Subject: Robot for this season's competition

Hello,

We run a school robotics team, with a sponsor's small workshop behind us. We build one robot a year and need a design for this season's: a tracked, radio-controlled competition robot. It must herd balls, get up steps and end the match hanging from a bar.

The rules fix a good deal. At the start it must fit inside 914 mm long, 762 mm wide and 1524 mm high. Ready to play, battery included, it may weigh 59 kg. After the start it may spread out.

The balls are 330 mm across. We want to sweep a front at least 1.8 m wide. It need only spread once a match, but must not fold when another robot hits it. The steps are 150 mm high. The bar is a pipe up to 50 mm thick, its centre 3.05 m above the floor. The robot must pull its own weight up and stay there after the power is cut.

We want 2 m/s on carpet, and in a shoving match the tracks should slip before the motors stall. Matches last two minutes, indoors, with hard knocks. Between matches we have a few minutes in the pit, so the battery must change without tools.

Our entry kit brings several kinds of brushed 12 V motor, the radio and control units, a 120 A main breaker and a sealed 12 V, 18 Ah battery (181 x 167 x 76 mm). The electrical units must be used unaltered. One button has to stop every drive.

Money matters, but not above a robot that lasts the season: call it middle of the road. The workshop and its usual suppliers can mould, cast, print, turn, mill, cut gears, harden, wind springs, cut and fold sheet, rout, weld and saw, and we buy standard parts by post.

Regards,
The team's mentor

The designer's answer:

**What the field and the rules fix**

At 57 kg, the mass I aim for, the robot weighs 560 N. That is the load on the bar, and the most that rests on one corner of the nose at a step. The blow of a run-up is greater and still to be worked out. The hook has to rise from under 1524 mm to above 3.05 m, so the lift needs more than 1.5 m of travel. A robot caught at the end of a 1.8 m sweep feels a long lever, and that sizes the parts that hold the sweep open.

**Sharing out 762 mm of width**

The frame is a box 680 wide and 685 long, welded from 25 x 25 x 3 aluminium 6061 tube at about 0.7 kg/m. Two keels hang under it, and the tracks stand outside them. Each track runs between two 8 mm plates, so every axle is held at both ends. The sweep folds flat along the flanks and takes 34 mm a side, which makes 748 mm.

Boards that slide out sideways are the alternative. Each would need over half a metre of travel plus an overlap in its guides, right across the nose where the drive motors lie. Hinged wings leave that room free.

**Getting up a 150 mm step**

To bite on the step by itself, a belt needs its front pulley's axis at about step height. That would put the top run at 206 mm, through the base frame at 180 to 205. I keep the axis at 121 mm and put a 45 degree polycarbonate skid ahead of it. The skid reaches from 56 to 162 mm above the floor and lifts the nose until the belts grip. Steel angles protect its two edges.

Three nylon road wheels a side, 243 mm apart, carry the lower run. The belt is a bought T10 type, 60 wide, with a centre guide and a rubber back.

**Slipping before stalling**

With a grip of 1.1, a track slips at 280 N x 1.1 x 0.0525 m = 16 N m, or about 17 with the belt's own drag. One motor on a 40 A breaker gives about half of that, so each track gets two:

- A kit drive motor through two 14 to 50 stages: 0.82 N m x 12.75 x 0.9 = 9.4 N m.
- A drill motor with its own 13.1:1 gearbox and one more 14 to 50 stage: 0.25 x 13.1 x 3.57 x 0.8 = 9.3 N m.

Together they give 18.7 N m. Both bring the pulley to about 420 rpm unloaded, so they share the work. The pulley has 33 teeth of 10 mm pitch: 0.33 m x 7 rev/s = 2.3 m/s. At 2 m/s about 8 N m a track is left for drag.

The gears are hardened alloy steel, module 1.25 and 10 to 12 wide. The 12 mm output shaft takes its gear on a 10 mm hexagon and the pulley on a 40 mm key.

**Wings that open once**

Motors for the wings would add two gearboxes and two controllers for one movement a match. A loop of latex tubing does it, by pulling a 205 mm pusher along the wing. A servo lifts a hook to release each wing, and a rubber band keeps the hook shut when the power is off. The panel spans 138 to 366 mm above the floor, across the ball's middle at 165.

The wings open 100 degrees and reach 2.09 m across. The pusher's end then drops behind a catch, and the pusher becomes a strut. If a wing tip is caught with 175 N, an estimate of what turns the whole robot, the strut carries 175 x 0.71 / 0.048 = 2.6 kN. Its post is therefore 28 mm thick and stands on an 8 mm plate welded between two rails. A rope stops the opening swing.

**Reaching twice the robot's height**

A single sliding stage would need 1.6 m of stroke out of a mast shorter than that. A swinging arm from the roof would need about 2.6 m of length, folded into 1.1 m of height: three links and their drives. Two telescopic stages, of 850 and 790 mm stroke, do it in a straight line.

Coil springs push the stages up and a strap holds them down. The fixed part is a PVC pipe. In it slide square aluminium tubes of 25 x 2 and 15 x 1.5, guided by pistons and printed nylon bushes. With the mast up, the hook's mouth is open from 3017 to 3099 mm. The bar fills 3025 to 3075.

**Hanging with the power off**

The same strap lifts the robot. It is tied to the hook directly under the throat, so the mast only steadies the hook and carries no hanging weight. The strap is rated at 4 kN.

A ratchet would hold the load, but would need a release before the mast could rise. A self-locking worm gearmotor should hold in both directions with nothing added. The strap's working radius grows from 17 to 28.5 mm as it winds in. With the springs, the torque goes from 568 N x 17 mm = 9.6 N m to 607 x 28.5 = 17.3 N m. The motor gives 17.5 at its greatest power and 35 stalled.

The hook is 6 mm 6061. Its 22 mm leg sees 560 x 41 / 484 = 47 MPa in bending, and the inside of the curve about 62 in all.

**Making one of each**

Nothing here repays a mould or a die.

- **Frame:** tube sawn, drilled and TIG welded. The 3 mm wall is too thin for loaded threads, so M4 and M5 screws go into rivet nuts, and through bolts pass crush sleeves.
- **Plates:** laser cut. The bearing seats are milled in one set-up, so that the gear centres hold.
- **Shafts, hubs and wheels:** turned. Gears are hobbed and hardened.
- **Covers:** routed polycarbonate, which takes knocks without shattering.
- **Most mast guides and the drill cradles:** sintered nylon, as their mixed round and square shapes need no tooling that way.

Motors, belts, bearings, hinges and all electrical units are bought.

**One button, and the leads**

The battery feeds a plug and the 120 A main breaker, both at the open rear. Four 40 A breakers feed the drive controllers, and smaller ones the winch and the robot controller. The controller's backup pack passes a relay that the main breaker drops, so the button stops the servos too. The long main leads and those of the servos run in clips on the roof rails, and each drive motor has its own plug.

**Building it and working in the pit**

The frame is welded first, then takes the battery tray and the electrical deck. Each track is built as a module on its inner plate and slides in from the side. Wings, roof, winch, mast and covers follow. Two wing nuts free the battery, which lifts out over the rear cross rail. A belt change is slower, as the outer track plate must come off.

**Where it stands against the brief**

- **Start size:** met as drawn, at 912 x 748 x 1521 mm. Length has 2 mm to spare and height 3, which welding can use up, so the built robot must be measured, and a bent nose or hook must be put right before inspection.
- **Mass, 59 kg:** 57 by estimate; to be summed piece by piece before release, then weighed.
- **Sweep, 1.8 m:** met, at 2.09 m. Holding against a hit is to be tested, once pusher, catch and their screws are worked out for the 2.6 kN. The wing overruns its stop by an estimated 5 degrees, 1 short of the track plate, and is folded by hand. If they touch in a trial, it needs a stiffer rope.
- **Steps, 150 mm:** missed at a crawl, where I estimate 95 mm. With a run-up it is to be tested, and the robot can fall backward there. To climb at a crawl, the front pulleys must lead the nose with their axis at about 150 mm, and the base frame must rise above their 206 mm top run; length, mass and balance then have to be worked out again. Against the fall it needs a tail that folds out behind after the start and, while folded, leaves the stop button and the battery's way out clear. Its reach is set by the weighed centre of gravity, and whether its mass still fits under 59 kg must be checked on the scales.
- **Bar:** met for reach, with 8 mm below the pipe and 24 above, if the mast rises fully. The lower spring has only 8 N to spare up there, so friction must be worked out. The mast is springy, so the hook must be laid on slowly.
- **Lift and hold:** lift met on torque, 17.3 N m against 35 stalled, but with the winch near its greatest power at the top. Hold not shown: the robot must hang with the power cut, and if the worm creeps, the winch needs a brake. Hook and strap are to be proof loaded to 1200 N.
- **Speed, 2 m/s:** 2.3 unloaded; to be tested on carpet.
- **Slip before stall:** met by calculation: a track slips at 17 N m, and its motors stall at 28 + 32 = 60. It draws about 145 A. The main breaker is good for 120 A, so a long shove may trip it. That stays open: gearing down to 120 A would leave 2.3 x 120 / 145 = 1.9 m/s, so the breaker's trip time must first be checked. Until it trips, a 120 A battery plug would carry 25 A too much and overheat, so the plug is a 175 A type.
- **Two-minute matches, hard knocks:** 145 A for a whole match would take 5 Ah. The battery's 18 is a slow-discharge rating, so its curve at 145 A must be checked. The knocks are to be tested.
- **Lasting the season:** not shown; fatigue of gears, shafts and springs is to be worked out.
- **Electrical units unaltered:** met; they are screwed down and wired as bought.
- **Battery without tools:** met, with two wing nuts and a hand-pulled plug.
- **One button:** met for every drive. It does not empty the springs: the strap holds back about 42 J, so a pin locks the mast in the pit and must be pulled before a match.
- **Cost:** not costed; to be priced before release.

The model that follows doesn't yet show the two changes asked for above, the new front for the steps and the tail. Both hold up its release: the first because the robot can't get up the steps at a crawl, the second because someone could be hurt.

design.py (build123d, millimetres) builds the pieces and their assembly, and ends with product, the parts list, where each made piece names the folder of its shop programs. Its other words: bodies: what moves as one, the first standing still; joins: how the copies of a body hold; joints: a tree, each at 0 in the pose drawn; stops: copies that meet at the end of a range; couples: gears, screws, belts and cables; followers: pushed along until they touch; rolls: how it runs on the floor; springs: their two ends; cables: drawn only; order: each copy with the way it comes from, and how far; show: about six seconds of the product at work; along: threaded on before the wire is fixed; slings: cloth or cord fast to two bodies; yearly: how many are made in a year; spec: the ratings, loads, sizes and flows of such a product; drives: what moves each axis; tools: tool points with their payload. Part 1 of 4:

FILE: design.py
"""Tracked FIRST competition robot of 2004: two belt tracks, two spring-out wings and a winch-drawn hanging mast."""
from collections import defaultdict
from contextlib import contextmanager
from functools import cache
from math import acos, asin, atan2, cos, degrees, dist, hypot, pi, radians, sin, tan

from build123d import *

# x runs across the robot, y from the front face of the box to the rear, z up. Side -1 is called left, +1 right.
SIDES = {-1: "left", 1: "right"}
X, Y, Z = Vector(1, 0, 0), Vector(0, 1, 0), Vector(0, 0, 1)
UP, DOWN = (Align.CENTER, Align.CENTER, Align.MIN), (Align.CENTER, Align.CENTER, Align.MAX)
PITCH = {3: 0.5, 4: 0.7, 5: 0.8, 6: 1.0, 8: 1.25}  # ISO coarse threads
CLEAR = {3: 3.4, 4: 4.5, 5: 5.5, 6: 6.6, 8: 9.0}
SUNK_D, SUNK = 11, 3  # counterbore that hides an M5 button head
FLOAT = 0.3  # a shaft's second bearing has this end play in its seat
LEAD_IN, PRESS, PRESS_IN_NYLON = 0.4, 0.01, 0.04  # chamfer of seats and shaft ends; grip of a seat on its bearing

# ---------------------------------------------------------------- frame
TUBE, WALL, TUBE_R, VENT = 25, 3, 1, 3.2
MID = TUBE / 2
RIVET, RIVET_LENGTH, RIVET_THREAD = {4: 6.1, 5: 7.1}, {4: 10, 5: 12}, {4: 5, 5: 6}  # rivet nuts, as the wall is too thin to tap
CRUSH_D, CRUSH_HOLE = 10, 10.1  # sleeves keep through bolts from crushing the tubes
HALF, LENGTH, BASE_Z, ROOF_Z = 340, 685, 180, 410
BASE_TOP = BASE_Z + TUBE
RAIL_OUT = 264  # outer faces of the nose rails, inner rails and keels
RAIL_X, RAIL_IN = RAIL_OUT - MID, RAIL_OUT - TUBE
SIDE_SPAN, CROSS_SPAN, BELLY_SPAN = LENGTH - 2 * TUBE, 2 * (HALF - TUBE), 2 * RAIL_IN
KEEL_Z, KEEL_END = 60, 625  # rear end
KEEL_TOP = KEEL_Z + TUBE
UPRIGHT_Y, UPRIGHT_BOLT_Z = (160, 405, KEEL_END - MID), 135
KEEL_BOLT_Y = (105, 225, 470)
FRONT_BELLY_Y, BATTERY_BELLY_Y = -66, (440, KEEL_END - MID)
MID_RAIL_Y = 297.5
LATCH_POST_Y = LENGTH - 2 * TUBE
SLOPE, SLOPE_FOOT, SLOPE_LENGTH = 45, -93, 158
KEEL_START = SLOPE_FOOT + MID * tan(radians(SLOPE / 2))
BLOCK_ANGLE, BLOCK_ROOT, BLOCK_LENGTH, NOSE_CAP_T = 23, -141, 58, 2
NOSE_LENGTH = 194
SKID_T, SKID_LENGTH, SKID_SCREWS = 6, 150, (55, 100)
EDGE_LEG, EDGE_FOOT, EDGE_T, EDGE_SCREWS, EDGE_SCREW_H = 25, 20, 2, (32, 80, 122), 9

# ---------------------------------------------------------------- covers
PANE_T, ROUTED_R, COVER_HOLE = 3, 3.5, 50
PANEL_SCREWS = [(-284, 398), (-15, 398), (284, 398), (-328, 360), (328, 360), (-292, 191), (292, 191)]
PANEL_RIVETS = [(start + 25 * k, 403) for start in (-192, 32) for k in range(6)]
PANEL_PORT, PANEL_PORT_D = (52, 270), 40
COVER_HALF, COVER_FRONT, COVER_REAR, PAD_T, PAD_SIZE = 275, -186, -5, 3, (22, 50)
COVER_Z = BASE_TOP + PAD_T
COVER_PITCH, COVER_ROWS = 92, ((-62, 6), (-106, 5), (-150, 6))
TIE_W, TIE_T, TIE_HOLE, COVER_TIE_X, COVER_TIE_Y, COVER_TIE_Z = 3.6, 1.2, 5.5, 88, -15, (BASE_TOP + 1, BASE_TOP + 15)
ROOF_HOLES = [(s * x, y) for s in SIDES for x, y in ((283, 60), (60, 72), (185, 128), (283, 150), (113, 192), (280, 240))]
ROOF_SCREW_Y, ROOF_REAR, ROOF_STRIP, STRIP_SIZE = (45, 265), 310, (-200, MID_RAIL_Y), (86, 22, 2)
GUARD_HALF, GUARD_FRONT, GUARD_T, GUARD_LIFT, GUARD_SCREW_X = 224, 316, 1, 12, 140
GUARD_HOLE, GUARD_PITCH = 9, 12
GUARD_NOTCH = (-115, 50, 444)  # clears the winch motor and the mast
TRIM_X, TRIM_LENGTH, TRIM_WALL, TRIM_DEPTH = -84, 48, 1.5, 4  # where the winch leads pass the notch
GUARD_SCREWS = [(s * GUARD_SCREW_X, y) for y in (MID_RAIL_Y, LENGTH - MID) for s in SIDES]
CARD_T, FRONT_CARD, WING_CARD = 0.5, (-241, 317, 146, 108), (377, 250, 186, 124)  # centre, then size
PATCH, FLEECE = (-118, 360, 98, 52), (13, 365, 46, 34)
LAMP, LAMP_T, FRONT_LAMP, SIDE_LAMP = 50, 18, (-128, 302), (360, 405)
LAMP_TIE = LAMP / 2 + TIE_T / 2

# ---------------------------------------------------------------- tracks, in (y, z)
PLATE_T, TRACK_GAP = 8, 62
GAP_IN = RAIL_OUT + PLATE_T
GAP_OUT = GAP_IN + TRACK_GAP
PLATE_OUT, TRACK_X = GAP_OUT + PLATE_T, GAP_IN + TRACK_GAP / 2
BELT_W, BELT_PITCH, BELT_BODY, TREAD_T, CORD_OFFSET = 60, 10, 2, 2.5, 0.93  # T10 belt
TOOTH_H, TOOTH_ROOT, TOOTH_TIP, GUIDE_W, GUIDE_H, GUIDE_GROOVE = 2.5, 5.3, 3.5, 9.4, 6, 10
PULLEY, PULLEY_TEETH, PULLEY_R, PULLEY_W = (-47, 121), 33, 51.6, 57
PULLEY_GAP, GAP_DEPTH, GAP_FLANK, GAP_MOUTH_R = 6, 3.4, 20, 0.8  # T10 gaps (DIN 7721), their straight flanks at the belt's own angle
GAP_ROOT_R, PULLEY_LAND, PULLEY_RELIEF_R = 1.6, 17.5, 48  # roots and toothed lands suit a 3 mm cutter
WHEEL_R, WHEEL_W, WHEEL_HOLE, WHEEL_HOLE_R, WHEEL_HOLE_DEPTH = 30, 58, 11, 20, 15
WHEEL_Z = WHEEL_R + TOOTH_H + BELT_BODY + TREAD_T
WHEELS = [(37 + 243 * k, WHEEL_Z) for k in range(3)]
IDLER, IDLER_R, IDLER_W, IDLER_TRAVEL = (644, 122), 30, 46, (20, 9)  # 20 forward give the slack that lifts the belt's guide over the wheels
AXLE_D, AXLE_SHORT, SPACER_T = 8, 0.5, 2
AXLE_LENGTH = TRACK_GAP + 2 * (PLATE_T - AXLE_SHORT)
HUBS, HUB_D, HUB_SPIGOT, HUB_BOLT_R = [(y + 1, 102) for y, _ in WHEELS], 64, 12, 25
HUB_BOLTS, HUB_SPARE = (330, 30, 90, 150), (210, 270)
LOBE_R, POCKET_DEPTH, POCKET_R = 13, 3, 7
YOKE_T, YOKE_ARM, YOKE_BACK, YOKE_REACH, YOKE_TIP = 12, 5.9, 8, 41, 10
BLOCK_Y, TENSION_BLOCK, BLOCK_SCREW = 585, (12, 30), 9
WINDOW, WINDOW_SIZE = (566.5, IDLER[1]), (25, 36)  # lets a spanner onto the tension bolt and its jam nut
CAP_D, CAP_T, RING_BOSS = 42, 4, 15.2
NOSE_TAB, NOSE_HOLES = (-63, -20, 181), [(-100, 170), (-86, 156)]
BEARINGS = {"608": (8, 12.5, 22, 7), "6901": (12, 15.8, 24, 6)}  # bore, inner ring, outside, width

# ---------------------------------------------------------------- gearbox
MODULE, PINION_TEETH, GEAR_TEETH, SHIFT, BACKLASH, PRESSURE = 1.25, 14, 50, 0.3, 0.1, 20
CENTRES = MODULE * (PINION_TEETH + GEAR_TEETH) / 2
GEAR_W, GEAR_BOSS, GEAR_EDGE, PINION_W, SHAFT_D, SLIP = 10, 3, 0.3, 12, 12, 0.03
BOX_GAP = 30
BOX_IN = RAIL_OUT - BOX_GAP
MOTOR_FACE = BOX_IN - PLATE_T
DRILL_ANGLE, CLUSTER_ANGLE, CIM_ANGLE = 160, 15, 10
KEYS = {4: 2.5, 2: 1.2}  # DIN 6885: width, depth in the shaft
SHAFT_START = RAIL_OUT - GEAR_BOSS - GEAR_W + 0.3
SHAFT_LENGTH = PLATE_OUT - 0.3 - SHAFT_START
PULLEY_KEY, PULLEY_KEY_Z = 40, TRACK_X - SHAFT_START  # length, middle
HEX, HEX_PLAY, HEX_PILOT, HEX_LENGTH = 10, 0.08, 10.1, GEAR_W + GEAR_BOSS  # both motors drive the shaft by a hexagon: 80 MPa on its flats when the track slips
CLUSTER_BOSS = 19
CLUSTER_SEAT, CLUSTER_KEY, CLUSTER_KEY_Z = 16, 10, 8.5
STANDOFFS, STANDOFF_SIZE = [(-98, 153), (-98, 117), (20, 95), (70, 163)], (12, 14)
BOX_DOWELS, BOX_DOWEL, BOX_DOWEL_LENGTH = [(-68, 160), (64, 135)], 8, 45  # pressed into the inner plate, they locate the gearbox plate
CIM_D, CIM_LENGTH, CIM_BOSS, CIM_PILOT, CIM_BOLT_R = 64, 110, 19.05, 19.1, 25.4  # CIM face: 3/4 inch boss, two holes on a 2 inch circle
CIM_THREAD, MOTOR_SHAFT, CIM_SHAFT_OUT, PUSH_RING = (4.83, 0.794), 8, 35.6, (15, 1.2)  # No. 10-32 UNF; keyed shaft as sold
SPINDLE_THREAD, SPINDLE_NOSE, SPINDLE_D, SPINDLE_X = (12.7, 1.27), 12, 16, BOX_IN + 0.5  # the drill's chuck thread, 1/2-20 UNF, and its shoulder
SOCKET_D, SOCKET_THREAD, SOCKET_PILOT = 15, 14, (11.4, 16.5)
DRILL_PILOT, DRILL_R, DRILL_BOX, DRILL_MOTOR_R, DRILL_LENGTH = 26, 27, 176, 23, 201
CIM_PINION_X, DRILL_PINION_X = BOX_IN + 2, BOX_IN + CLUSTER_SEAT
CLAMP_X, CLAMP_W, CLAMP_T, CRADLE_W, CRADLE_HALF, CRADLE_SLOT, CRADLE_SCREW = 135, 12, 0.7, 44, 12, 100, 15

# ---------------------------------------------------------------- wings
WING_LENGTH, WING_Z, WING_TOP, WING_PANEL_T, WING_SWING = 706, 138, 366, 6, 100
WING_FACE = HALF + 3  # inner face of the panel
WING_IN = WING_FACE + WING_PANEL_T
WING_X = WING_IN + MID
WING_HOLE, WING_HOLES = 52, [(134, 298), (134, 178), (515, 302), (515, 192), (608, 250), (668, 306), (668, 196)]
WING_SCREW_Y = (70, 190, 370, 670)
HINGE_PIN, HINGE_H, HINGE_LEAF, HINGE_T, KNUCKLE_R, HINGE_Z = (346, -4), 76, 25, 2, 4, (216, 297)
HINGE_PITCH, HINGE_HOLE = 30, WING_X - HINGE_PIN[0]
HINGE_SCREW_Z = [z + k * HINGE_PITCH for z in HINGE_Z for k in (-1, 0, 1)]
ANCHOR_Z, ANCHOR_T, ANCHOR_REAR, ANCHOR = HINGE_SCREW_Z[2], 20, 57, (330, 45)
SPOOL_D, SPOOL_H, SPOOL_CORE, SPOOL_GROOVE, SPOOL_RIM = 24, 24, 10, 7, 3
GROOVE_AT = SPOOL_RIM + SPOOL_GROOVE / 2
LATEX_D, LATEX_Z = 6, ANCHOR_Z + ANCHOR_T / 2 + GROOVE_AT
ROPE_D, ROPE_Z, ROPE_POST = 5, (BASE_TOP + ANCHOR_Z - ANCHOR_T / 2) / 2, (HALF - MID, 310)
EYE_NUT_Y, EYE_NUT_R, EYE_NUT_WIRE, EYE_NUT_BOSS = 165, 14, 8, (20, 8.5)  # DIN 582 M6
ROPE_EYE = (WING_FACE - EYE_NUT_R - EYE_NUT_WIRE / 2, EYE_NUT_Y)
ROPE_TRAY = (105, 420, 2)  # keeps the slack rope off the track
BOLLARD_D, BOLLARD_CORE, BOLLARD_FOOT = 20, 14, ROPE_Z - BASE_TOP - SPOOL_GROOVE / 2
PIVOT, PIVOT_PLATE, PIVOT_D, PIVOT_PIN = (290, 75), (HALF - TUBE - RAIL_OUT, 50, 8), 28, 10  # post and plate bear the pusher's thrust when an open wing is caught
PUSHER_LENGTH, PUSHER_W, PUSHER_T, PUSHER_EYE = 205, 12, 10, 22
PUSHER_Z = LATEX_Z + GROOVE_AT - SPOOL_H - PUSHER_T
PUSHER_LEAN = degrees(asin((WING_FACE - SPOOL_D / 2 - PIVOT[0]) / PUSHER_LENGTH))
PUSHER_TIP = (WING_FACE - SPOOL_D / 2, PIVOT[1] + PUSHER_LENGTH * cos(radians(PUSHER_LEAN)))
CATCH_H, CATCH_T, CATCH_FLAT, CATCH_RAMP, CATCH_PLAY, CATCH_SCREWS = 14, 10, 30, 55, 2.5, (8, 22)
CATCH_Z = PUSHER_Z + PUSHER_T + 2
KEEPER, KEEPER_D, KEEPER_HEAD, KEEPER_NECK, KEEPER_LIP = (566, 245), 9, 17, 18, 3
LATCH_PLAY = 0.8
SERVO, SERVO_EAR, SERVO_OFFSET, SERVO_POST, LATCH_T, LATCH_LIFT = (298, 251), 24, 10, 45, 3, 40  # standard servo
LATCH_PLATE, LATCH_SCREW_Z = (270, 338, 208, 292), (222, 278)
SERVO_SCREW_Z = [SERVO[1] - SERVO_OFFSET + k * SERVO_EAR for k in (-1, 1)]
SERVO_Y = LATCH_POST_Y - LATCH_T - SERVO_POST
LATCH_BACK, LATCH_STOP_D, BAND_D, BAND_CORE, BAND_NECK, BAND_LIP = 11.5, 8, 1.5, 6, 6, 2
BAND_PIN_AT, LATCH_STOP_AT = (-26, -14), (-20, LATCH_BACK + LATCH_STOP_D / 2)  # from the servo's axis
BAND_Y = KEEPER[0] - LATCH_T / 2 - BAND_NECK + 1.5

# ---------------------------------------------------------------- winch
REEL, REEL_R, DRUM_R, STRAP_W, STRAP_T, ROLL_TURNS = (259, 491), 50, 14, 25, 0.9, 14
ROLL_PITCH = STRAP_T + 0.1
ROLL_R = DRUM_R + ROLL_TURNS * ROLL_PITCH
REEL_IN, REEL_OUT, REEL_HUB, REEL_SCREW_X, REEL_HOLE, REEL_HOLE_AT = 14, 17, 28, -28, 9, (-5, -19)
DRUM_POCKET, DRUM_FLOOR = (2 * REEL_IN - 0.2, 10), 6.5  # the strap's sewn loop lies sunk in the drum, so that the turns bear on the drum
STRAP_PIN_R, REEL_PIN, REEL_PIN_LENGTH = 10.3, 5, 35  # a pin along the pocket holds the loop
PIN_SEAT, KNOCK_OUT = (REEL_PIN - 0.03, REEL_PIN_LENGTH + 1), 3.4  # a 3 mm punch through the hub drives the pin out to change the strap
WORM_SHAFT, WORM_SQUARE, SQUARE_PLAY = 14, 10, 0.05  # the gearmotor's shaft ends in a square
NEAR_X, FAR_X, WINCH_BASE_T, WINCH_FRONT, WINCH_REAR = -38, 22, 12, 234, 305  # inner faces of the two plates
NEAR_TOP, FAR_TOP, BRIDGE_Y, BRIDGE_W, BRIDGE_LEG = 549, 567, 265, 40, 12
BRIDGE_NOTCH = (36, 17, 7)  # the strap runs clear through it, off the full roll or the bare drum
BRIDGE_SCREW_Y, FOOT_SCREW_Y, BASE_BOLT_X = (BRIDGE_Y - 12, BRIDGE_Y + 12), (245, 278), (-23, -4)
WORM_BOSS_R, WORM_BOSSES, WORM_X, WORM_DROP, WORM_CAN_Y = 42, (86, 206, 326), -75, 45, 330
STAY_D, STAY_Y, STAY_POST, STAY_POST_H, STAY_EYE = 10, (86, 256), 16, 26, 14
STAY_TILT = degrees(atan2(WINCH_BASE_T, STAY_Y[1] - STAY_Y[0]))
STAY_LENGTH = STAY_Y[1] - STAY_Y[0] + STAY_POST

# ---------------------------------------------------------------- mast
MAST, PIPE_D, PIPE_BORE, LEAST_BORE = (12, 337), 42.2, 35, 33.9  # 1 1/4 inch schedule 40 pipe; all that enters it passes the least bore of ASTM D1785
FOOT_D, FOOT_T, FOOT_PLUG, FOOT_BOLT_Z, PISTON_H, MAST_PLAY = 50, 6, 30, 20, 20, 0.6
PLUG_D, PISTON_D, PISTON_PIN = LEAST_BORE - 0.3, LEAST_BORE - MAST_PLAY, 4.1
STAGE, STAGE_WALL, STAGE_R, STROKE = (25, 15), (2, 1.5), (3, TUBE_R), (850, 790)
# Less the weight that it lifts, the lower spring pulls the strap with 47 N when shut and 8 N when out, the upper one with 35 and 12 N.
# So both stages share the stroke, and the middle one is the last to arrive at either end: its magnet marks both ends of the whole mast.
SPRINGS = [dict(wire=1.7, outer=28.8, active_coils=94, free_length=1525, fitted_length=245),
           dict(wire=1.3, outer=19.5, active_coils=168, free_length=1660, fitted_length=310)]  # both keep the gaps of EN 13906 between their coils
WELL, WELL_D, WELL_BORE, PISTON_NECK = 205, 24, 21, 8  # the upper spring stands in a well under the lower piston, inside the lower spring
SEAT_PLUG, SEAT_NOSE, SEAT_TIP = 14, 12, 14
PIPE_Z = KEEL_TOP + FOOT_T
PISTON_Z = [PIPE_Z + FOOT_PLUG + SPRINGS[0]["fitted_length"]]
WELL_Z = PISTON_Z[0] - WELL
PISTON_Z.append(WELL_Z + SPRINGS[1]["fitted_length"])
STAGE_Z = (PISTON_Z[0] + PISTON_H + PISTON_NECK, PISTON_Z[1] + PISTON_H)
MAST_CAP_D, CAP_SOCKET, CAP_PAD, NECK_D, BUSH_H, BUSH_FLANGE, BUSH_COLLAR = 54, 40, 14, 40, 65, 6, 18
PIPE_TOP = PISTON_Z[0] + PISTON_H + STROKE[0] + CAP_SOCKET
STAGE_TOP = PISTON_Z[1] + PISTON_H + STROKE[1] + BUSH_H
STOW_Z, STOW_PIN, STOW_GRIP = STAGE_TOP - 34, 5, 50  # pins both stages to the cap in the pit, and whenever strap, reel or hook is off
REED_LENGTH, REED_W, REED_SHORT = 28, 10, 5
REED_Z = [PISTON_Z[0] + PISTON_H / 2 + stroke - REED_SHORT for stroke in (0, STROKE[0])]
# With the mast up, the hook's mouth is open from 3017 to 3099 above the floor, for a bar of up to 51 at 3048.
HOOK_Z, HOOK_T, HOOK_W, HOOK_THROAT, HOOK_RISE, HOOK_TIP, HOOK_BOLTS = STAGE_TOP + BUSH_FLANGE, 6, 22, 30, 117, 10, (14, 40)
HOOK_REACH, HOOK_X = HOOK_THROAT + HOOK_W / 2, MAST[0] - (STAGE[1] + HOOK_T) / 2
HOOK_SEAT, HOOK_SLOT_Z, HOOK_LUG, EYE_ROOM, EYE_TAIL = 52, 13.5, (2, 25), 8.5, 4
STAGE_LENGTH = (STAGE_TOP - STAGE_Z[0], HOOK_Z + HOOK_SEAT - STAGE_Z[1])
STRAP_R = ROLL_R + STRAP_T / 2  # the working radius on the full roll
REEL_TURNS = (STRAP_R - (STRAP_R ** 2 - sum(STROKE) * ROLL_PITCH / pi) ** 0.5) / ROLL_PITCH

# ---------------------------------------------------------------- electrics
DECK_T, DECK_FRONT, DECK_REAR, DECK_SCREW_Y, DECK_SLOT = 5, 30, 420, (140, 400), (25, 65, 90, 44)
TONGUE_X, TONGUE_SCREW_X = -116, (-240, -130)  # the deck reaches back beside the battery, and brings breaker and plug to the open rear
CLIP_BORE, CLIP_BASE, CLIP_T = 9, 16, 2
DECK_Z, FLANGE_T = BASE_TOP + DECK_T, 3
BATTERY, BATTERY_Y, BATTERY_POST_X = (181, 167, 76), 526, 70  # 18 Ah case, lying on its side
TRAY_T, TRAY_LIP, TRAY_BEND_R, TRAY_EAR, TRAY_SCREW_X, HOLD_BOLT_X, HOLD_BAR, HOLD_PAD = 2, 20, 3, 20, 106, 97, (218, 25, 5), 2
CONTROLLER, CONTROLLER_AT = (160, 110, 28), (150, 284)
BRACKET_Y, BRACKET_W, BRACKET_H, BRACKET_FOOT, BRACKET_SCREW_X = 135, 190, 135, 36, 70
UNITS = {  # case, and where each stands on the deck
    "Speed controller": ((46, 64, 22), [(-200 + 72 * k, 240) for k in range(5)]),
    "Main breaker": ((52, 46, 32), [(-190, 628)]),
    "Battery plug": ((56, 134, 28), [(-162, 530)]),
    "Breaker block": ((76, 70, 20), [(-110, 130)]),
    "Fuse panel": ((50, 84, 18), [(-200, 90)]),
    "Ground block": ((44, 64, 26), [(-18, 140)]),
    "Radio modem": ((76, 100, 24), [(190, 360)]),
    "Backup battery": ((86, 52, 16), [(180, 250)]),
    "Backup relay": ((28, 28, 25), [(100, 350)]),
}
EAR, DECK_NUT_LENGTH = 6, 12
MOTOR_PLUG, MOTOR_PLUG_X = (16, 41, 8), [DECK_SLOT[0] - 26 + 17 * k for k in range(4)]  # under the front cross rail, in reach through the nose


# ================================================================ shared features
def polar(centre, radius, angle):
    return centre[0] + radius * cos(radians(angle)), centre[1] + radius * sin(radians(angle))


DRILL, CLUSTER = polar(PULLEY, CENTRES, DRILL_ANGLE), polar(PULLEY, CENTRES, CLUSTER_ANGLE)
CIM = polar(CLUSTER, CENTRES, CIM_ANGLE)
CIM_BOLTS = [polar(CIM, CIM_BOLT_R, CIM_ANGLE + a) for a in (90, 270)]
WORM_BOLTS = [polar(REEL, WORM_BOSS_R, a) for a in WORM_BOSSES]
BLOCK_SCREWS = [(BLOCK_Y, IDLER[1] + k * BLOCK_SCREW) for k in (-1, 1)]


def on(origin, z=Z, x=None):
    """A place whose z axis points along z."""
    return Location(Plane(Vector(origin), x_dir=x, z_dir=z))


def top(z, points):
    return [Pos(x, y, z) for x, y in points]


def drill(d, depth, places):
    with Locations(*places):
        Cylinder(d / 2, depth, align=DOWN, mode=Mode.SUBTRACT)


def tap(d, depth, places):
    """A blind thread, drilled three pitches deeper."""
    drill(d, depth, places)
    drill(round(d - PITCH[d], 1), depth + 3 * PITCH[d], places)


def counterbore(d, depth, places):
    drill(CLEAR[d], depth, places)
    drill(SUNK_D, SUNK, places)


def outline(corners):
    """A face through (x, y) corners; (x, y, r) is rounded."""
    with BuildSketch() as sketch:
        Polygon(*[c[:2] for c in corners], align=None)
        for x, y, r in (c for c in corners if len(c) == 3):
            fillet(sketch.vertices().sort_by_distance((x, y, 0))[0], r)
    face = sketch.sketch.face()
    return face if face.normal_at().Z > 0 else -face


def steps(*sections, start=0.0, edge=LEAD_IN):
    """The (r, z) line of a stepped shaft from its (diameter, length) sections, with both ends chamfered."""
    line, z = [], start
    for d, length in sections:
        line += [(d / 2, z), (d / 2, z + length)]
        z += length
    (r0, z0), (r1, z1) = line[0], line[-1]
    return [(r0 - edge, z0), (r0, z0 + edge), *line[1:-1], (r1, z1 - edge), (r1 - edge, z1)] if edge else line


def bore(*sections, start=0.0):
    return steps(*sections, start=start, edge=0)


def mouthed(line, edge=LEAD_IN):
    """A bore with a lead-in at both mouths."""
    (r0, z0), (r1, z1) = line[0], line[-1]
    return [(r0 + edge, z0), (r0, z0 + edge), *line[1:-1], (r1, z1 - edge), (r1 + edge, z1)]


def spun(outside, inside=None):
    """The half section of a turned piece, to revolve about Z."""
    inside = inside or [(0, outside[0][1]), (0, outside[-1][1])]
    return Plane.XZ * outline([*outside, *inside[::-1]])


def keyway_top(width, d):
    return d / 2 + width - KEYS[width] + 0.2


def keyway(width, d):
    Box(keyway_top(width, d), width, 200, align=(Align.MIN, Align.CENTER, Align.CENTER), mode=Mode.SUBTRACT)


def slot(centre, length, width, angle=0):
    with BuildSketch() as sketch:
        with Locations(centre):
            SlotOverall(length, width, rotation=angle)
    return sketch.sketch


def bar(width, height, radius=0):
    with BuildSketch() as sketch:
        RectangleRounded(width, height, radius) if radius else Rectangle(width, height)
    return sketch.sketch


def hexagon(flats):
    with BuildSketch() as sketch:
        RegularPolygon(flats / 2, 6, major_radius=False)
    return sketch.sketch


def keyseat(width, length, d, z):
    """A DIN 6885 seat on the +X side of a shaft."""
    extrude(Plane((d / 2 - KEYS[width], 0, z), x_dir=Z, z_dir=X) * slot((0, 0), length, width), width, mode=Mode.SUBTRACT)


def other_hand(part, about=Plane.XY):
    with BuildPart() as p:
        add(part.mirror(about))
    return p.part


# ================================================================ frame
def square_tube(length, start=0, end=0, holes=(), through=(), size=TUBE, wall=WALL, trim=None, corner=TUBE_R):
    """Along X between mitres. holes: (x, across, face, d) in one wall; through: the same in both walls."""
    with BuildPart() as p:
        with BuildSketch(Plane.YZ.offset(-size)):
            RectangleRounded(size, size, corner)
            add(bar(size - 2 * wall, size - 2 * wall, max(corner - wall, 0)), mode=Mode.SUBTRACT)
        extrude(amount=length + 2 * size)
        split(bisect_by=Plane((0, 0, 0), z_dir=(1, -tan(radians(start)), 0)))
        split(bisect_by=Plane((length, 0, 0), z_dir=(-1, tan(radians(end)), 0)))
        if trim:
            split(bisect_by=trim)
        for group, depth in ((holes, wall + 1), (through, size)):
            for x, across, face, d in group:
                drill(d, depth, [on(X * x + face * size / 2 + (Y if face.Z else Z) * across, face)])
    return p.part


POST_LENGTH, ROOF_RAIL_LENGTH, SPINE_LENGTH = ROOF_Z - MID - BASE_Z, 2 * HALF - TUBE, MID_RAIL_Y - MID - TUBE
SLOPE_MITRE = MID * tan(radians(SLOPE / 2))
SLOPE_WAY = Vector(0, -cos(radians(SLOPE)), sin(radians(SLOPE)))
SLOPE_UP = Vector(0, sin(radians(SLOPE)), cos(radians(SLOPE)))
BLOCK_WAY = Vector(0, -cos(radians(BLOCK_ANGLE)), sin(radians(BLOCK_ANGLE)))
BLOCK_UP = Vector(0, sin(radians(BLOCK_ANGLE)), cos(radians(BLOCK_ANGLE)))


def on_slope(x, along, above=0.0):
    return Vector(x, SLOPE_FOOT, KEEL_Z) + SLOPE_WAY * along + SLOPE_UP * above


def slope_place(x):
    return on(on_slope(x, SLOPE_MITRE, MID), SLOPE_WAY.cross(SLOPE_UP), SLOPE_WAY)


# The long tapers of the nose, where the short block lies between rail and slope.
NOSE_TRIM = Plane((-BLOCK_ROOT, -MID, 0), z_dir=(-sin(radians(BLOCK_ANGLE)), cos(radians(BLOCK_ANGLE)), 0))
SLOPE_TRIM = Plane(slope_place(0).inverse() * on(Vector(0, BLOCK_ROOT, BASE_Z) - BLOCK_UP * TUBE, -BLOCK_UP))


def front_post(face):
    hinge = [(z - BASE_Z, HINGE_PIN[0] - HINGE_HOLE - HALF + MID, face, RIVET[5]) for z in HINGE_SCREW_Z]
    panel = [(z - BASE_Z, x - HALF + MID, face, RIVET[5]) for x, z in PANEL_SCREWS if x > HALF - TUBE]
    return square_tube(POST_LENGTH, end=45, holes=hinge + panel)


def make_left_front_post():
    return front_post(Z)


def make_right_front_post():
    return front_post(-Z)


def make_rear_post():
    return square_tube(POST_LENGTH, end=45)


def make_front_roof_rail():
    screws = [(x, z, RIVET[5]) for x, z in PANEL_SCREWS if z > ROOF_Z - TUBE] + [(x, z, 3) for x, z in PANEL_RIVETS]
    return square_tube(ROOF_RAIL_LENGTH, -45, 45, [(x + ROOF_RAIL_LENGTH / 2, z - ROOF_Z + MID, Z, d) for x, z, d in screws])


def make_rear_roof_rail():
    return square_tube(ROOF_RAIL_LENGTH, -45, 45, [(ROOF_RAIL_LENGTH / 2 + s * GUARD_SCREW_X, 0, Y, RIVET[4]) for s in SIDES])


def make_side_roof_rail():
    return square_tube(SIDE_SPAN, holes=[(y - TUBE, 0, Z, RIVET[4]) for y in ROOF_SCREW_Y])


def make_middle_roof_rail():
    covers = [(CROSS_SPAN / 2 + x, 0, Z, RIVET[4]) for x in (-GUARD_SCREW_X, GUARD_SCREW_X, ROOF_STRIP[0], -ROOF_STRIP[0])]
    return square_tube(CROSS_SPAN, holes=covers, through=[(CROSS_SPAN / 2 + x, 0, Z, CRUSH_HOLE) for x in BASE_BOLT_X])


def make_spine():
    return square_tube(SPINE_LENGTH, holes=[(STAY_Y[0] - TUBE, 0, Z, RIVET[5])])


def make_front_cross_rail():
    return square_tube(CROSS_SPAN, holes=[(CROSS_SPAN / 2 + x, z - BASE_Z - MID, -Y, RIVET[5]) for x, z in PANEL_SCREWS if z < BASE_TOP])


def make_rear_cross_rail():
    return square_tube(CROSS_SPAN, holes=[(CROSS_SPAN / 2 + x, 0, Z, RIVET[5]) for x in TONGUE_SCREW_X])


def make_base_side_rail():
    return square_tube(SIDE_SPAN, holes=[(2 * TUBE, 0, -Z, VENT)])


def make_inner_rail():
    return square_tube(SIDE_SPAN, holes=[(y - TUBE, 0, Z, RIVET[5]) for y in DECK_SCREW_Y])


def make_latch_post():
    return square_tube(ROOF_Z - TUBE - BASE_TOP, holes=[(z - BASE_TOP, 0, Z, RIVET[5]) for z in LATCH_SCREW_Z])


def make_keel():
    return square_tube(KEEL_END - KEEL_START, start=SLOPE / 2, through=[(y - KEEL_START, 0, Z, CRUSH_HOLE) for y in KEEL_BOLT_Y])


def make_upright():
    return square_tube(BASE_Z - KEEL_TOP, through=[(UPRIGHT_BOLT_Z - KEEL_TOP, 0, Z, CRUSH_HOLE)])


def make_front_belly_rail():
    return square_tube(BELLY_SPAN, through=[(RAIL_IN + s * CLAMP_X + k * CRADLE_SCREW, 0, Z, CLEAR[4]) for s in SIDES for k in (-1, 1)])


def make_mast_belly_rail():
    return square_tube(BELLY_SPAN, through=[(RAIL_IN + MAST[0], 0, Z, CRUSH_HOLE)])


def make_battery_belly_rail():
    return square_tube(BELLY_SPAN, holes=[(RAIL_IN + s * TRAY_SCREW_X, 0, Z, RIVET[5]) for s in SIDES])


def make_nose_rail():
    return square_tube(NOSE_LENGTH, trim=NOSE_TRIM)


def make_nose_block():
    return square_tube(BLOCK_LENGTH)


def make_nose_cap():
    with BuildPart() as p:
        extrude(bar(TUBE, TUBE, TUBE_R), NOSE_CAP_T)
    return p.part


def slope_tube(face):
    edge = [(t - SLOPE_MITRE, EDGE_SCREW_H - MID, face, RIVET[4]) for t in EDGE_SCREWS]
    skid = [(t - SLOPE_MITRE, 0, -Y, RIVET[5]) for t in SKID_SCREWS]
    return square_tube(SLOPE_LENGTH - SLOPE_MITRE, start=SLOPE / 2, holes=edge + skid, trim=SLOPE_TRIM)


def make_left_slope_tube():
    return slope_tube(Z)


def make_right_slope_tube():
    return slope_tube(-Z)


CRUSH_SLEEVE = steps((CRUSH_D, TUBE), edge=0), bore((CLEAR[6], TUBE))


def make_crush_sleeve():
    with BuildPart() as p:
        revolve(spun(*CRUSH_SLEEVE))
    return p.part


def make_pivot_plate():
    with BuildPart() as p:
        Box(*PIVOT_PLATE, align=UP)
        drill(CLEAR[6], PIVOT_PLATE[2], top(PIVOT_PLATE[2], [(PIVOT[0] - RAIL_OUT - PIVOT_PLATE[0] / 2, 0)]))
    return p.part


def make_rope_tray():
    return sheet(PIVOT_PLATE[0], ROPE_TRAY[1] - ROPE_TRAY[0], ROPE_TRAY[2])


# ================================================================ covers
def make_skid():
    with BuildPart() as p:
        Box(2 * RAIL_OUT, SKID_LENGTH, SKID_T, align=(Align.CENTER, Align.MIN, Align.MIN))
        counterbore(5, SKID_T, top(SKID_T, [(s * RAIL_X, t) for s in SIDES for t in SKID_SCREWS]))
    return p.part


def skid_edge(way):
    """Steel angle along X, the leg on the tube's side along Y; its low end is cut upright."""
    with BuildPart() as p:
        section = outline([(0, 0), (EDGE_LEG, 0), (EDGE_LEG, EDGE_T), (EDGE_T, EDGE_T), (EDGE_T, EDGE_FOOT), (0, EDGE_FOOT)])
        extrude(Plane.YZ * section, way * SKID_LENGTH)
        split(bisect_by=Plane((0, 0, 0), z_dir=(way, -tan(radians(SLOPE)), 0)))
        drill(CLEAR[4], EDGE_T, top(EDGE_T, [(way * t, EDGE_T + SKID_T + EDGE_SCREW_H) for t in EDGE_SCREWS]))
    return p.part


def make_left_skid_edge():
    return skid_edge(-1)


def make_right_skid_edge():
    return skid_edge(1)


def make_front_panel():
    hinge_x, hinge_z, low, high = HINGE_PIN[0] - HINGE_LEAF - 2, HINGE_Z[1] + HINGE_H / 2 + 3, BASE_Z + 1, ROOF_Z - 1
    half = [(RAIL_IN - 4, low), (RAIL_IN - 4, BASE_TOP + 3, ROUTED_R), (RAIL_OUT + 4, BASE_TOP + 3, ROUTED_R), (RAIL_OUT + 4, low),
            (hinge_x, low), (hinge_x, hinge_z, ROUTED_R), (HALF - 1, hinge_z), (HALF - 1, high)]
    ties = [(s * COVER_TIE_X, z) for s in SIDES for z in COVER_TIE_Z] + [polar(FRONT_LAMP, LAMP_TIE, a) for a in range(0, 360, 90)]
    with BuildPart() as p:
        extrude(outline(half + [(-x, *rest) for x, *rest in half[::-1]]), PANE_T)
        for d, points in ((CLEAR[5], PANEL_SCREWS), (CLEAR[3], PANEL_RIVETS), (TIE_HOLE, ties), (PANEL_PORT_D, [PANEL_PORT])):
            drill(d, PANE_T, top(PANE_T, points))
    return p.part


def make_nose_cover():
    with BuildPart() as p:
        extrude(outline([(-COVER_HALF, COVER_FRONT, 6), (COVER_HALF, COVER_FRONT, 6), (COVER_HALF, COVER_REAR), (-COVER_HALF, COVER_REAR)]), PANE_T)
        drill(COVER_HOLE, PANE_T, top(PANE_T, [((k - (n - 1) / 2) * COVER_PITCH, y) for y, n in COVER_ROWS for k in range(n)]))
        drill(TIE_HOLE, PANE_T, top(PANE_T, [(s * COVER_TIE_X, COVER_TIE_Y) for s in SIDES]))
    return p.part


ROOF_SCREWS = [(s * (HALF - MID), y) for s in SIDES for y in ROOF_SCREW_Y]
STRIP_SCREWS = [(s * ROOF_STRIP[0], ROOF_STRIP[1]) for s in SIDES]


def make_roof():
    left, right, front = NEAR_X - PLATE_T - 24, FAR_X + PLATE_T + 24, WINCH_FRONT - 2
    with BuildPart() as p:
        extrude(outline([(-HALF, -PANE_T, 5), (HALF, -PANE_T, 5), (HALF, ROOF_REAR), (right, ROOF_REAR), (right, front, ROUTED_R),
                         (left, front, ROUTED_R), (left, ROOF_REAR), (-HALF, ROOF_REAR)]), PANE_T)
        for d, points in ((COVER_HOLE, ROOF_HOLES), (CLEAR[4], ROOF_SCREWS + STRIP_SCREWS), (STAY_POST + 2, [(0, STAY_Y[0])]), (12, GUARD_SCREWS[:2])):
            drill(d, PANE_T, top(PANE_T, points))
    return p.part


def make_roof_strip():
    with BuildPart() as p:
        extrude(bar(*STRIP_SIZE[:2], 2), STRIP_SIZE[2])
        drill(CLEAR[4], STRIP_SIZE[2], top(STRIP_SIZE[2], [(0, 0)]))
    return p.part


def make_roof_guard():
    left, right, rear = GUARD_NOTCH
    columns, rows = int((GUARD_HALF - GUARD_HOLE) / GUARD_PITCH), int((LENGTH - GUARD_FRONT - GUARD_HOLE) / GUARD_PITCH)
    grid = [(i * GUARD_PITCH, GUARD_FRONT + j * GUARD_PITCH) for i in range(-columns, columns + 1) for j in range(1, rows + 1)]
    grid = [(x, y) for x, y in grid if not (left - 7 < x < right + 7 and y < rear + 7) and min(dist((x, y), s) for s in GUARD_SCREWS) > 13]
    tabs = [[(x - 10, GUARD_FRONT), (x - 10, y - 10, 4), (x + 10, y - 10, 4), (x + 10, GUARD_FRONT)] for x, y in GUARD_SCREWS[:2]]
    rim = outline([(-GUARD_HALF, GUARD_FRONT, 3), *tabs[0], (left, GUARD_FRONT), (left, rear, 5), (right, rear, 5), (right, GUARD_FRONT), *tabs[1],
                   (GUARD_HALF, GUARD_FRONT, 3), (GUARD_HALF, LENGTH, 3), (-GUARD_HALF, LENGTH, 3)])
    mesh = [Wire.make_rect(GUARD_HOLE, GUARD_HOLE, Plane((x, y, 0))) for x, y in grid]
    screws = [Wire.make_circle(CLEAR[4] / 2, Plane((x, y, 0))) for x, y in GUARD_SCREWS]
    with BuildPart() as p:
        add(Solid.extrude(Face(rim.outer_wire(), mesh + screws), Z * GUARD_T), clean=False)
    return p.part


GUARD_SPACER = steps((10, GUARD_LIFT)), bore((CLEAR[4], GUARD_LIFT))


def make_edge_trim():
    """Along X; the sheet's edge lies on y = 0, its middle on z = 0."""
    with BuildPart() as p:
        with Locations((0, (TRIM_DEPTH - TRIM_WALL) / 2)):
            Box(TRIM_LENGTH, TRIM_DEPTH + TRIM_WALL, GUARD_T + 2 * TRIM_WALL)
        fillet(p.edges().filter_by(Axis.X).group_by(Axis.Y)[0], TRIM_WALL)
        with Locations((0, TRIM_DEPTH / 2)):
            Box(TRIM_LENGTH, TRIM_DEPTH, GUARD_T, mode=Mode.SUBTRACT)
    return p.part


def make_guard_spacer():
    with BuildPart() as p:
        revolve(spun(*GUARD_SPACER))
    return p.part


def sheet(width, height, thickness):
    with BuildPart() as p:
        Box(width, height, thickness, align=UP)
    return p.part


def make_front_card():
    return sheet(*FRONT_CARD[2:], CARD_T)


def make_wing_card():
    return sheet(*WING_CARD[2:], CARD_T)


def make_panel_patch():
    return sheet(*PATCH[2:], CARD_T)


def make_fleece_patch():
    return sheet(*FLEECE[2:], 2)


def make_cover_pad():
    return sheet(*PAD_SIZE, PAD_T)


def cable_tie(width, height, radius=0):
    """A closed tie in XY round a width by height room, its head on the -Y side."""
    with BuildPart() as p:
        extrude(bar(width + 2 * TIE_T, height + 2 * TIE_T, radius + TIE_T), TIE_W / 2, both=True)
        extrude(bar(width, height, radius), TIE_W / 2, both=True, mode=Mode.SUBTRACT)
        with Locations((0 if radius > 1 else 3 - width / 2, -height / 2 - TIE_T - 2)):
            Box(6, 5, 6)
    return p.part


TIE_BITE = 2  # a tie that is pulled tight lies this far off the middle of its hole
COVER_TIE = (-COVER_TIE_Y - TIE_BITE, COVER_TIE_Z[1] - COVER_TIE_Z[0] - 2 * TIE_BITE)


def make_cover_tie():
    return cable_tie(*COVER_TIE)


def make_lamp_tie():
    return cable_tie(LAMP, LAMP_T + PANE_T)


def make_lamp_cross_tie():
    return cable_tie(LAMP, LAMP_T + PANE_T + 2 * TIE_T)


def make_lamp():
    with BuildPart() as p:
        extrude(bar(LAMP, LAMP, 5), LAMP_T)
        with Locations((0, 0, LAMP_T)), GridLocations(6, 6, 7, 7):
            Cone(0.6, 2.6, 1.4, align=DOWN, mode=Mode.SUBTRACT)
    return p.part


# ================================================================ tracks
def plate_outline():
    """Both track plates: a square nose round the pulley, a lobe at each road wheel and a tail for the idler."""
    corners = [(-107, 177, 3), (-107, 116, 25), (-90, 98, 16), (-42, 96, 60), (-2, 66, 60)]
    for k, (y, z) in enumerate(WHEELS):
        corners += [(y - 10, z - LOBE_R, 12), (y + 10, z - LOBE_R, 12)]
        corners += [(y + 69, 60, 70), (y + 174, 60, 70)] if k < len(WHEELS) - 1 else []
    front, rear, high = NOSE_TAB
    return outline(corners + [(632, 96, 30), (672, 98, 16), (672, 146, 16), (130, 152, 40), (84, 177, 10),
                              (rear, 177), (rear, high, 1), (front, high, 1), (front, 177)])


def pockets():
    """Lightening pockets of the outer plate, which leave a rim and a boss round each hub."""
    return [outline([(y + 11, 32, POCKET_R), (y + 66, 66, 70), (y + 177, 66, 70), (y + 232, 32, POCKET_R), (y + 235, 67, POCKET_R), (y + 207, 82, 28),
                     (y + 207, 142, POCKET_R), (y + 38, 142, POCKET_R), (y + 38, 82, 28), (y + 10, 67, POCKET_R)]) for y, _ in WHEELS[:2]]


def track_plate(face_holes, end_play=0.0):
    """What both plates share; the seats are cut from the face at z = PLATE_T."""
    with BuildPart() as p:
        extrude(plate_outline(), PLATE_T)
        back, on_ = IDLER_TRAVEL
        extrude(slot((IDLER[0] + (on_ - back) / 2, IDLER[1]), back + on_ + AXLE_D + 0.4, AXLE_D + 0.4), PLATE_T, mode=Mode.SUBTRACT)
        for d, points in ((AXLE_D + SLIP, WHEELS), (HUB_SPIGOT, HUBS), (CLEAR[5], BLOCK_SCREWS), *face_holes):
            drill(d, PLATE_T, top(PLATE_T, points))
        bearing_seat("6901", PULLEY, end_play)
    return p.part


def seat_d(size, grip=PRESS):
    return round(BEARINGS[size][2] - grip, 2)


def bearing_seat(size, centre, end_play=0.0):
    outside, width = seat_d(size), BEARINGS[size][3] + end_play
    drill(outside, width, top(PLATE_T, [centre]))
    drill(round(outside) - 4, PLATE_T, top(PLATE_T, [centre]))
    with Locations((*centre, PLATE_T)):
        Cone(outside / 2, outside / 2 + LEAD_IN, LEAD_IN, align=DOWN, mode=Mode.SUBTRACT)


def hub_holes(angles):
    return [polar(hub, HUB_BOLT_R, a) for hub in HUBS for a in angles]


@cache
def make_right_outer_plate():
    with BuildPart() as p:
        add(track_plate([(CLEAR[6], hub_holes(HUB_BOLTS + HUB_SPARE)), (CLEAR[3], NOSE_HOLES)], FLOAT))
        extrude(Pos(*WINDOW) * bar(*WINDOW_SIZE, 4), PLATE_T, mode=Mode.SUBTRACT)
        for pocket in pockets():
            extrude(Pos(0, 0, PLATE_T) * pocket, -POCKET_DEPTH, mode=Mode.SUBTRACT)
    return p.part


def make_left_outer_plate():
    return other_hand(make_right_outer_plate())


MOUNT_BOLTS = [(y, KEEL_Z + MID) for y in KEEL_BOLT_Y] + [(y, UPRIGHT_BOLT_Z) for y in UPRIGHT_Y[:2]]


@cache
def make_left_inner_plate():
    with BuildPart() as p:
        add(track_plate([(6, hub_holes(HUB_BOLTS) + MOUNT_BOLTS), (5, STANDOFFS), (BOX_DOWEL - 2 * PRESS, BOX_DOWELS), (CLEAR[3], NOSE_HOLES[:1])]))
        bearing_seat("608", CLUSTER)
        bearing_seat("6901", DRILL)
    return p.part


def make_right_inner_plate():
    return other_hand(make_left_inner_plate())


HUB = (steps((HUB_SPIGOT - 0.04, PLATE_T), (HUB_D, TRACK_GAP), (HUB_SPIGOT - 0.04, PLATE_T), start=-PLATE_T),)


def make_hub():
    with BuildPart() as p:
        revolve(spun(*HUB))
        drill(CLEAR[6], TRACK_GAP, top(TRACK_GAP, [polar((0, 0), HUB_BOLT_R, a) for a in HUB_BOLTS + HUB_SPARE]))
    return p.part


ROLLER_SEAT = BEARINGS["608"][3] + FLOAT / 3


def roller(radius, width, grip):
    """Grooved for the belt's guide, with a 608 seat in each end."""
    land, seat, deep = (width - GUIDE_GROOVE) / 2, seat_d("608", grip), ROLLER_SEAT
    return (steps((2 * radius, land), (2 * (radius - GUIDE_H + TOOTH_H - 1), GUIDE_GROOVE), (2 * radius, land), edge=1),
            mouthed(bore((seat, deep), (18, width - 2 * deep), (seat, deep))))


ROAD_WHEEL, IDLER_WHEEL = roller(WHEEL_R, WHEEL_W, PRESS_IN_NYLON), roller(IDLER_R, IDLER_W, PRESS)


def make_road_wheel():
    with BuildPart() as p:
        revolve(spun(*ROAD_WHEEL))
        for z, way in ((0, -Z), (WHEEL_W, Z)):
            drill(WHEEL_HOLE, WHEEL_HOLE_DEPTH, [on((*polar((0, 0), WHEEL_HOLE_R, a), z), way) for a in range(0, 360, 60)])
    return p.part


def make_idler():
    with BuildPart() as p:
        revolve(spun(*IDLER_WHEEL))
    return p.part


AXLE = (steps((AXLE_D, AXLE_LENGTH)),)
AXLE_SPACER = steps((12, SPACER_T), edge=0), bore((AXLE_D + 0.2, SPACER_T))

def make_axle():
    with BuildPart() as p:
        revolve(spun(*AXLE))
        tap(5, 12, [on((0, 0, 0), -Z), on((0, 0, AXLE_LENGTH))])
    return p.part


def make_axle_spacer():
    with BuildPart() as p:
        revolve(spun(*AXLE_SPACER))
    return p.part


WHEEL_SLEEVE, IDLER_SLEEVE = ((steps((12, w - 14), edge=0), bore((AXLE_D + 0.2, w - 14))) for w in (WHEEL_W, IDLER_W))


def make_wheel_sleeve():
    with BuildPart() as p:
        revolve(spun(*WHEEL_SLEEVE))
    return p.part


def make_idler_sleeve():
    with BuildPart() as p:
        revolve(spun(*IDLER_SLEEVE))
    return p.part


def make_yoke():
    inner = IDLER_W / 2 + SPACER_T
    half = [(inner + YOKE_ARM, -YOKE_REACH, 3), (inner + YOKE_ARM, YOKE_TIP), (inner, YOKE_TIP), (inner, YOKE_BACK - YOKE_REACH, 3.5)]
    with BuildPart() as p:
        extrude(outline(half + [(-x, *rest) for x, *rest in half[::-1]]), YOKE_T)
        drill(AXLE_D + 0.1, YOKE_ARM, [on((s * (inner + YOKE_ARM), 0, YOKE_T / 2), X * s) for s in SIDES])
    return p.part


def make_tension_block():
    with BuildPart() as p:
        Box(*TENSION_BLOCK, TRACK_GAP, align=UP)
        tap(5, 12, [on((0, k * BLOCK_SCREW, z), way) for k in (-1, 1) for z, way in ((0, -Z), (TRACK_GAP, Z))])
        drill(8, TENSION_BLOCK[0], [on((TENSION_BLOCK[0] / 2, 0, TRACK_GAP / 2), X)])
    return p.part


PULLEY_RELIEF, PULLEY_BOSS = (PULLEY_W - GUIDE_GROOVE) / 2 - PULLEY_LAND, (TRACK_GAP - PULLEY_W) / 2 + PLATE_T - BEARINGS["6901"][3]
PULLEY_HALF = [(RING_BOSS, PULLEY_BOSS), (2 * PULLEY_R, PULLEY_LAND), (2 * PULLEY_RELIEF_R, PULLEY_RELIEF)]
DRIVE_PULLEY = (steps(*PULLEY_HALF, (2 * (PULLEY_R - GUIDE_H - 0.6), GUIDE_GROOVE), *PULLEY_HALF[::-1], start=-PULLEY_BOSS, edge=0),
                bore((SHAFT_D + SLIP, PULLEY_W + 2 * PULLEY_BOSS), start=-PULLEY_BOSS))


def tooth_gap():
    """The gap on +X, open to the outside."""
    floor, mouth = PULLEY_R - GAP_DEPTH, PULLEY_GAP / 2
    half = [(floor, mouth - GAP_DEPTH * tan(radians(GAP_FLANK)), GAP_ROOT_R), (PULLEY_R, mouth, GAP_MOUTH_R), (PULLEY_R, mouth + 1.5), (PULLEY_R + 5, mouth + 1.5)]
    return outline(half + [(x, -y, *r) for x, y, *r in half[::-1]])


def make_drive_pulley():
    gap = tooth_gap()
    with BuildPart() as p:
        revolve(spun(*DRIVE_PULLEY))
        extrude([Rot(0, 0, 360 * k / PULLEY_TEETH) * gap for k in range(PULLEY_TEETH)], PULLEY_W, dir=Z, mode=Mode.SUBTRACT)
        keyway(4, SHAFT_D)
    return p.part


DRIVE_SHAFT = (steps((SHAFT_D, SHAFT_LENGTH)),)


def make_drive_shaft():
    with BuildPart() as p:
        revolve(spun(*DRIVE_SHAFT))
        with BuildSketch():
            Circle(SHAFT_D)
            add(hexagon(HEX), mode=Mode.SUBTRACT)
        extrude(amount=HEX_LENGTH, mode=Mode.SUBTRACT)
        tap(4, 10, [on((0, 0, 0), -Z)])
        tap(6, 14, [on((0, 0, SHAFT_LENGTH))])
        keyseat(4, PULLEY_KEY, SHAFT_D, PULLEY_KEY_Z)
    return p.part


SHAFT_CAP = [(RING_BOSS / 2, 0), (RING_BOSS / 2, 1), (CAP_D / 2, 1), (CAP_D / 2, 2), (CAP_D / 2 - 5, CAP_T)], bore((CLEAR[6], CAP_T))


def make_shaft_cap():
    with BuildPart() as p:
        revolve(spun(*SHAFT_CAP))
    return p.part


# The belt's tooth-root line runs anticlockwise round these circles, seen from +x.
BELT_RUN = [(PULLEY, PULLEY_R + 0.06), *[(w, WHEEL_R + TOOTH_H) for w in WHEELS[::2]], (IDLER, IDLER_R + TOOTH_H)]


def belt_arcs():
    """Centre, radius and the angles at which the belt meets and leaves each wheel."""
    leave = [degrees(atan2(b[1] - a[1], b[0] - a[0]) - acos((ra - rb) / dist(a, b))) % 360 for (a, ra), (b, rb) in zip(BELT_RUN, BELT_RUN[1:] + BELT_RUN[:1])]
    return [(c, r, leave[k - 1], leave[k - 1] + (leave[k] - leave[k - 1]) % 360) for k, (c, r) in enumerate(BELT_RUN)]


def belt_line(offset):
    arcs, edges = belt_arcs(), []
    for (c, r, a, b), (c2, r2, a2, _) in zip(arcs, arcs[1:] + arcs[:1]):
        edges += [Edge.make_three_point_arc(*[polar(c, r + offset, t) for t in (a, (a + b) / 2, b)]), Edge.make_line(polar(c, r + offset, b), polar(c2, r2 + offset, a2))]
    return Wire(edges)


def belt_teeth(height, tip):
    """The room inside a row of teeth; the first tooth sits in the pulley's foremost gap."""
    cord, (_, r, meets, _) = belt_line(CORD_OFFSET), belt_arcs()[0]
    count, first, corners = round(cord.length / BELT_PITCH), radians(180 - meets) * (r + CORD_OFFSET) / cord.length, []
    for k in range(count):
        u = (first + k / count) % 1
        for along in (-TOOTH_ROOT / 2, None, TOOTH_ROOT / 2):
            t = (u + (along or 0) / cord.length) % 1
            at, way = cord.position_at(t), cord.tangent_at(t)
            root = at + Z.cross(way) * CORD_OFFSET
            corners += [root] if along else [root + Z.cross(way) * height + way * (side * tip / 2) for side in (-1, 1)]
    return Wire.make_polygon(corners)


def make_track_belt():
    with BuildPart() as p:
        extrude(Face(belt_line(BELT_BODY), [belt_teeth(TOOTH_H, TOOTH_TIP)]), BELT_W / 2, dir=Z, both=True)
        extrude(Face(belt_line(BELT_BODY / 2), [belt_teeth(GUIDE_H, TOOTH_TIP - 1)]), GUIDE_W / 2, dir=Z, both=True)
    return p.part


def make_tread():
    with BuildPart() as p:
        extrude(Face(belt_line(BELT_BODY + TREAD_T), [belt_line(BELT_BODY)]), BELT_W / 2, dir=Z, both=True)
    return p.part


# ================================================================ gearbox
def tip_d(teeth, shift):
    return MODULE * (teeth + 2 + 2 * shift)


def gear_gaps(teeth, shift):
    """All that the hob takes away; a tooth is centred on +X."""
    pressure, pitch_r = radians(PRESSURE), MODULE * teeth / 2
    base, root, tip = pitch_r * cos(pressure), pitch_r + MODULE * (shift - 1.25), tip_d(teeth, shift) / 2 + 0.2
    thick = MODULE * (pi / 2 + 2 * shift * tan(pressure)) - BACKLASH

    def half_gap(r):
        a = acos(min(base / r, 1))
        return degrees(pi / teeth - thick / (2 * pitch_r) - (tan(pressure) - pressure) + (tan(a) - a))

    radii, gaps = (root, max(base, root + 0.3), (max(base, root) + tip) / 2, tip), []
    for k in range(teeth):
        a, b = ([polar((0, 0), r, (k + 0.5) * 360 / teeth + side * half_gap(r)) for r in radii] for side in (-1, 1))
        gaps.append(Face(Wire([Edge.make_line(b[0], a[0]), Edge.make_line(*a[:2]), Edge.make_three_point_arc(*a[1:]),
                               Edge.make_three_point_arc(a[3], polar((0, 0), tip, (k + 0.5) * 360 / teeth), b[3]),
                               Edge.make_three_point_arc(*b[:0:-1]), Edge.make_line(b[1], b[0])])))
    return gaps


def hob(teeth, shift, z, width):
    extrude([Pos(0, 0, z) * gap for gap in gear_gaps(teeth, shift)], width, dir=Z, mode=Mode.SUBTRACT)


GEAR, OUTPUT_GEAR = ((steps((tip_d(GEAR_TEETH, -SHIFT), GEAR_W), (boss, GEAR_BOSS), edge=0), mouthed(bore((hole, GEAR_W + GEAR_BOSS)), GEAR_EDGE))
                     for boss, hole in ((CLUSTER_BOSS, SHAFT_D + SLIP), (RING_BOSS, HEX_PILOT)))
PINION = steps((tip_d(PINION_TEETH, SHIFT), PINION_W), edge=0), mouthed(bore((MOTOR_SHAFT + SLIP, PINION_W)), GEAR_EDGE)
SOCKET_LENGTH, DRILL_COLLAR, DRILL_JOURNAL = DRILL_PINION_X - SPINDLE_X, RAIL_OUT - DRILL_PINION_X - PINION_W - FLOAT, BEARINGS["6901"][3] + FLOAT
DRILL_PINION = (steps((SOCKET_D, SOCKET_LENGTH), (tip_d(PINION_TEETH, SHIFT), PINION_W), (SOCKET_D, DRILL_COLLAR), (SHAFT_D, DRILL_JOURNAL)),)
DRILL_PINION_LENGTH = DRILL_PINION[0][-1][1]
JOURNAL = BEARINGS["608"][3]
CLUSTER_SHAFT = (steps((8, JOURNAL), (SHAFT_D + 2 * SLIP, CLUSTER_SEAT), (tip_d(PINION_TEETH, SHIFT), PINION_W),
                       (SHAFT_D, BOX_GAP - CLUSTER_SEAT - PINION_W), (8, JOURNAL), start=-JOURNAL),)


def make_gear():
    with BuildPart() as p:
        revolve(spun(*GEAR))
        hob(GEAR_TEETH, -SHIFT, 0, GEAR_W)
        keyway(4, SHAFT_D)
    return p.part


def make_output_gear():
    with BuildPart() as p:
        revolve(spun(*OUTPUT_GEAR))
        hob(GEAR_TEETH, -SHIFT, 0, GEAR_W)
        extrude(hexagon(HEX + HEX_PLAY), HEX_LENGTH, mode=Mode.SUBTRACT)
    return p.part


def make_drill_pinion():
    """It screws on in place of the chuck, and is locked as a chuck is, by a left-hand screw; its journal runs in the inner plate."""
    with BuildPart() as p:
        revolve(spun(*DRILL_PINION))
        hob(PINION_TEETH, SHIFT, SOCKET_LENGTH, PINION_W)
        for d, depth in ((SPINDLE_THREAD[0], SOCKET_THREAD), SOCKET_PILOT, (CLEAR[6], DRILL_PINION_LENGTH)):
            drill(d, depth, [on((0, 0, 0), -Z)])
    return p.part


def make_pinion():
    with BuildPart() as p:
        revolve(spun(*PINION))
        hob(PINION_TEETH, SHIFT, 0, PINION_W)
        keyway(2, MOTOR_SHAFT)
    return p.part
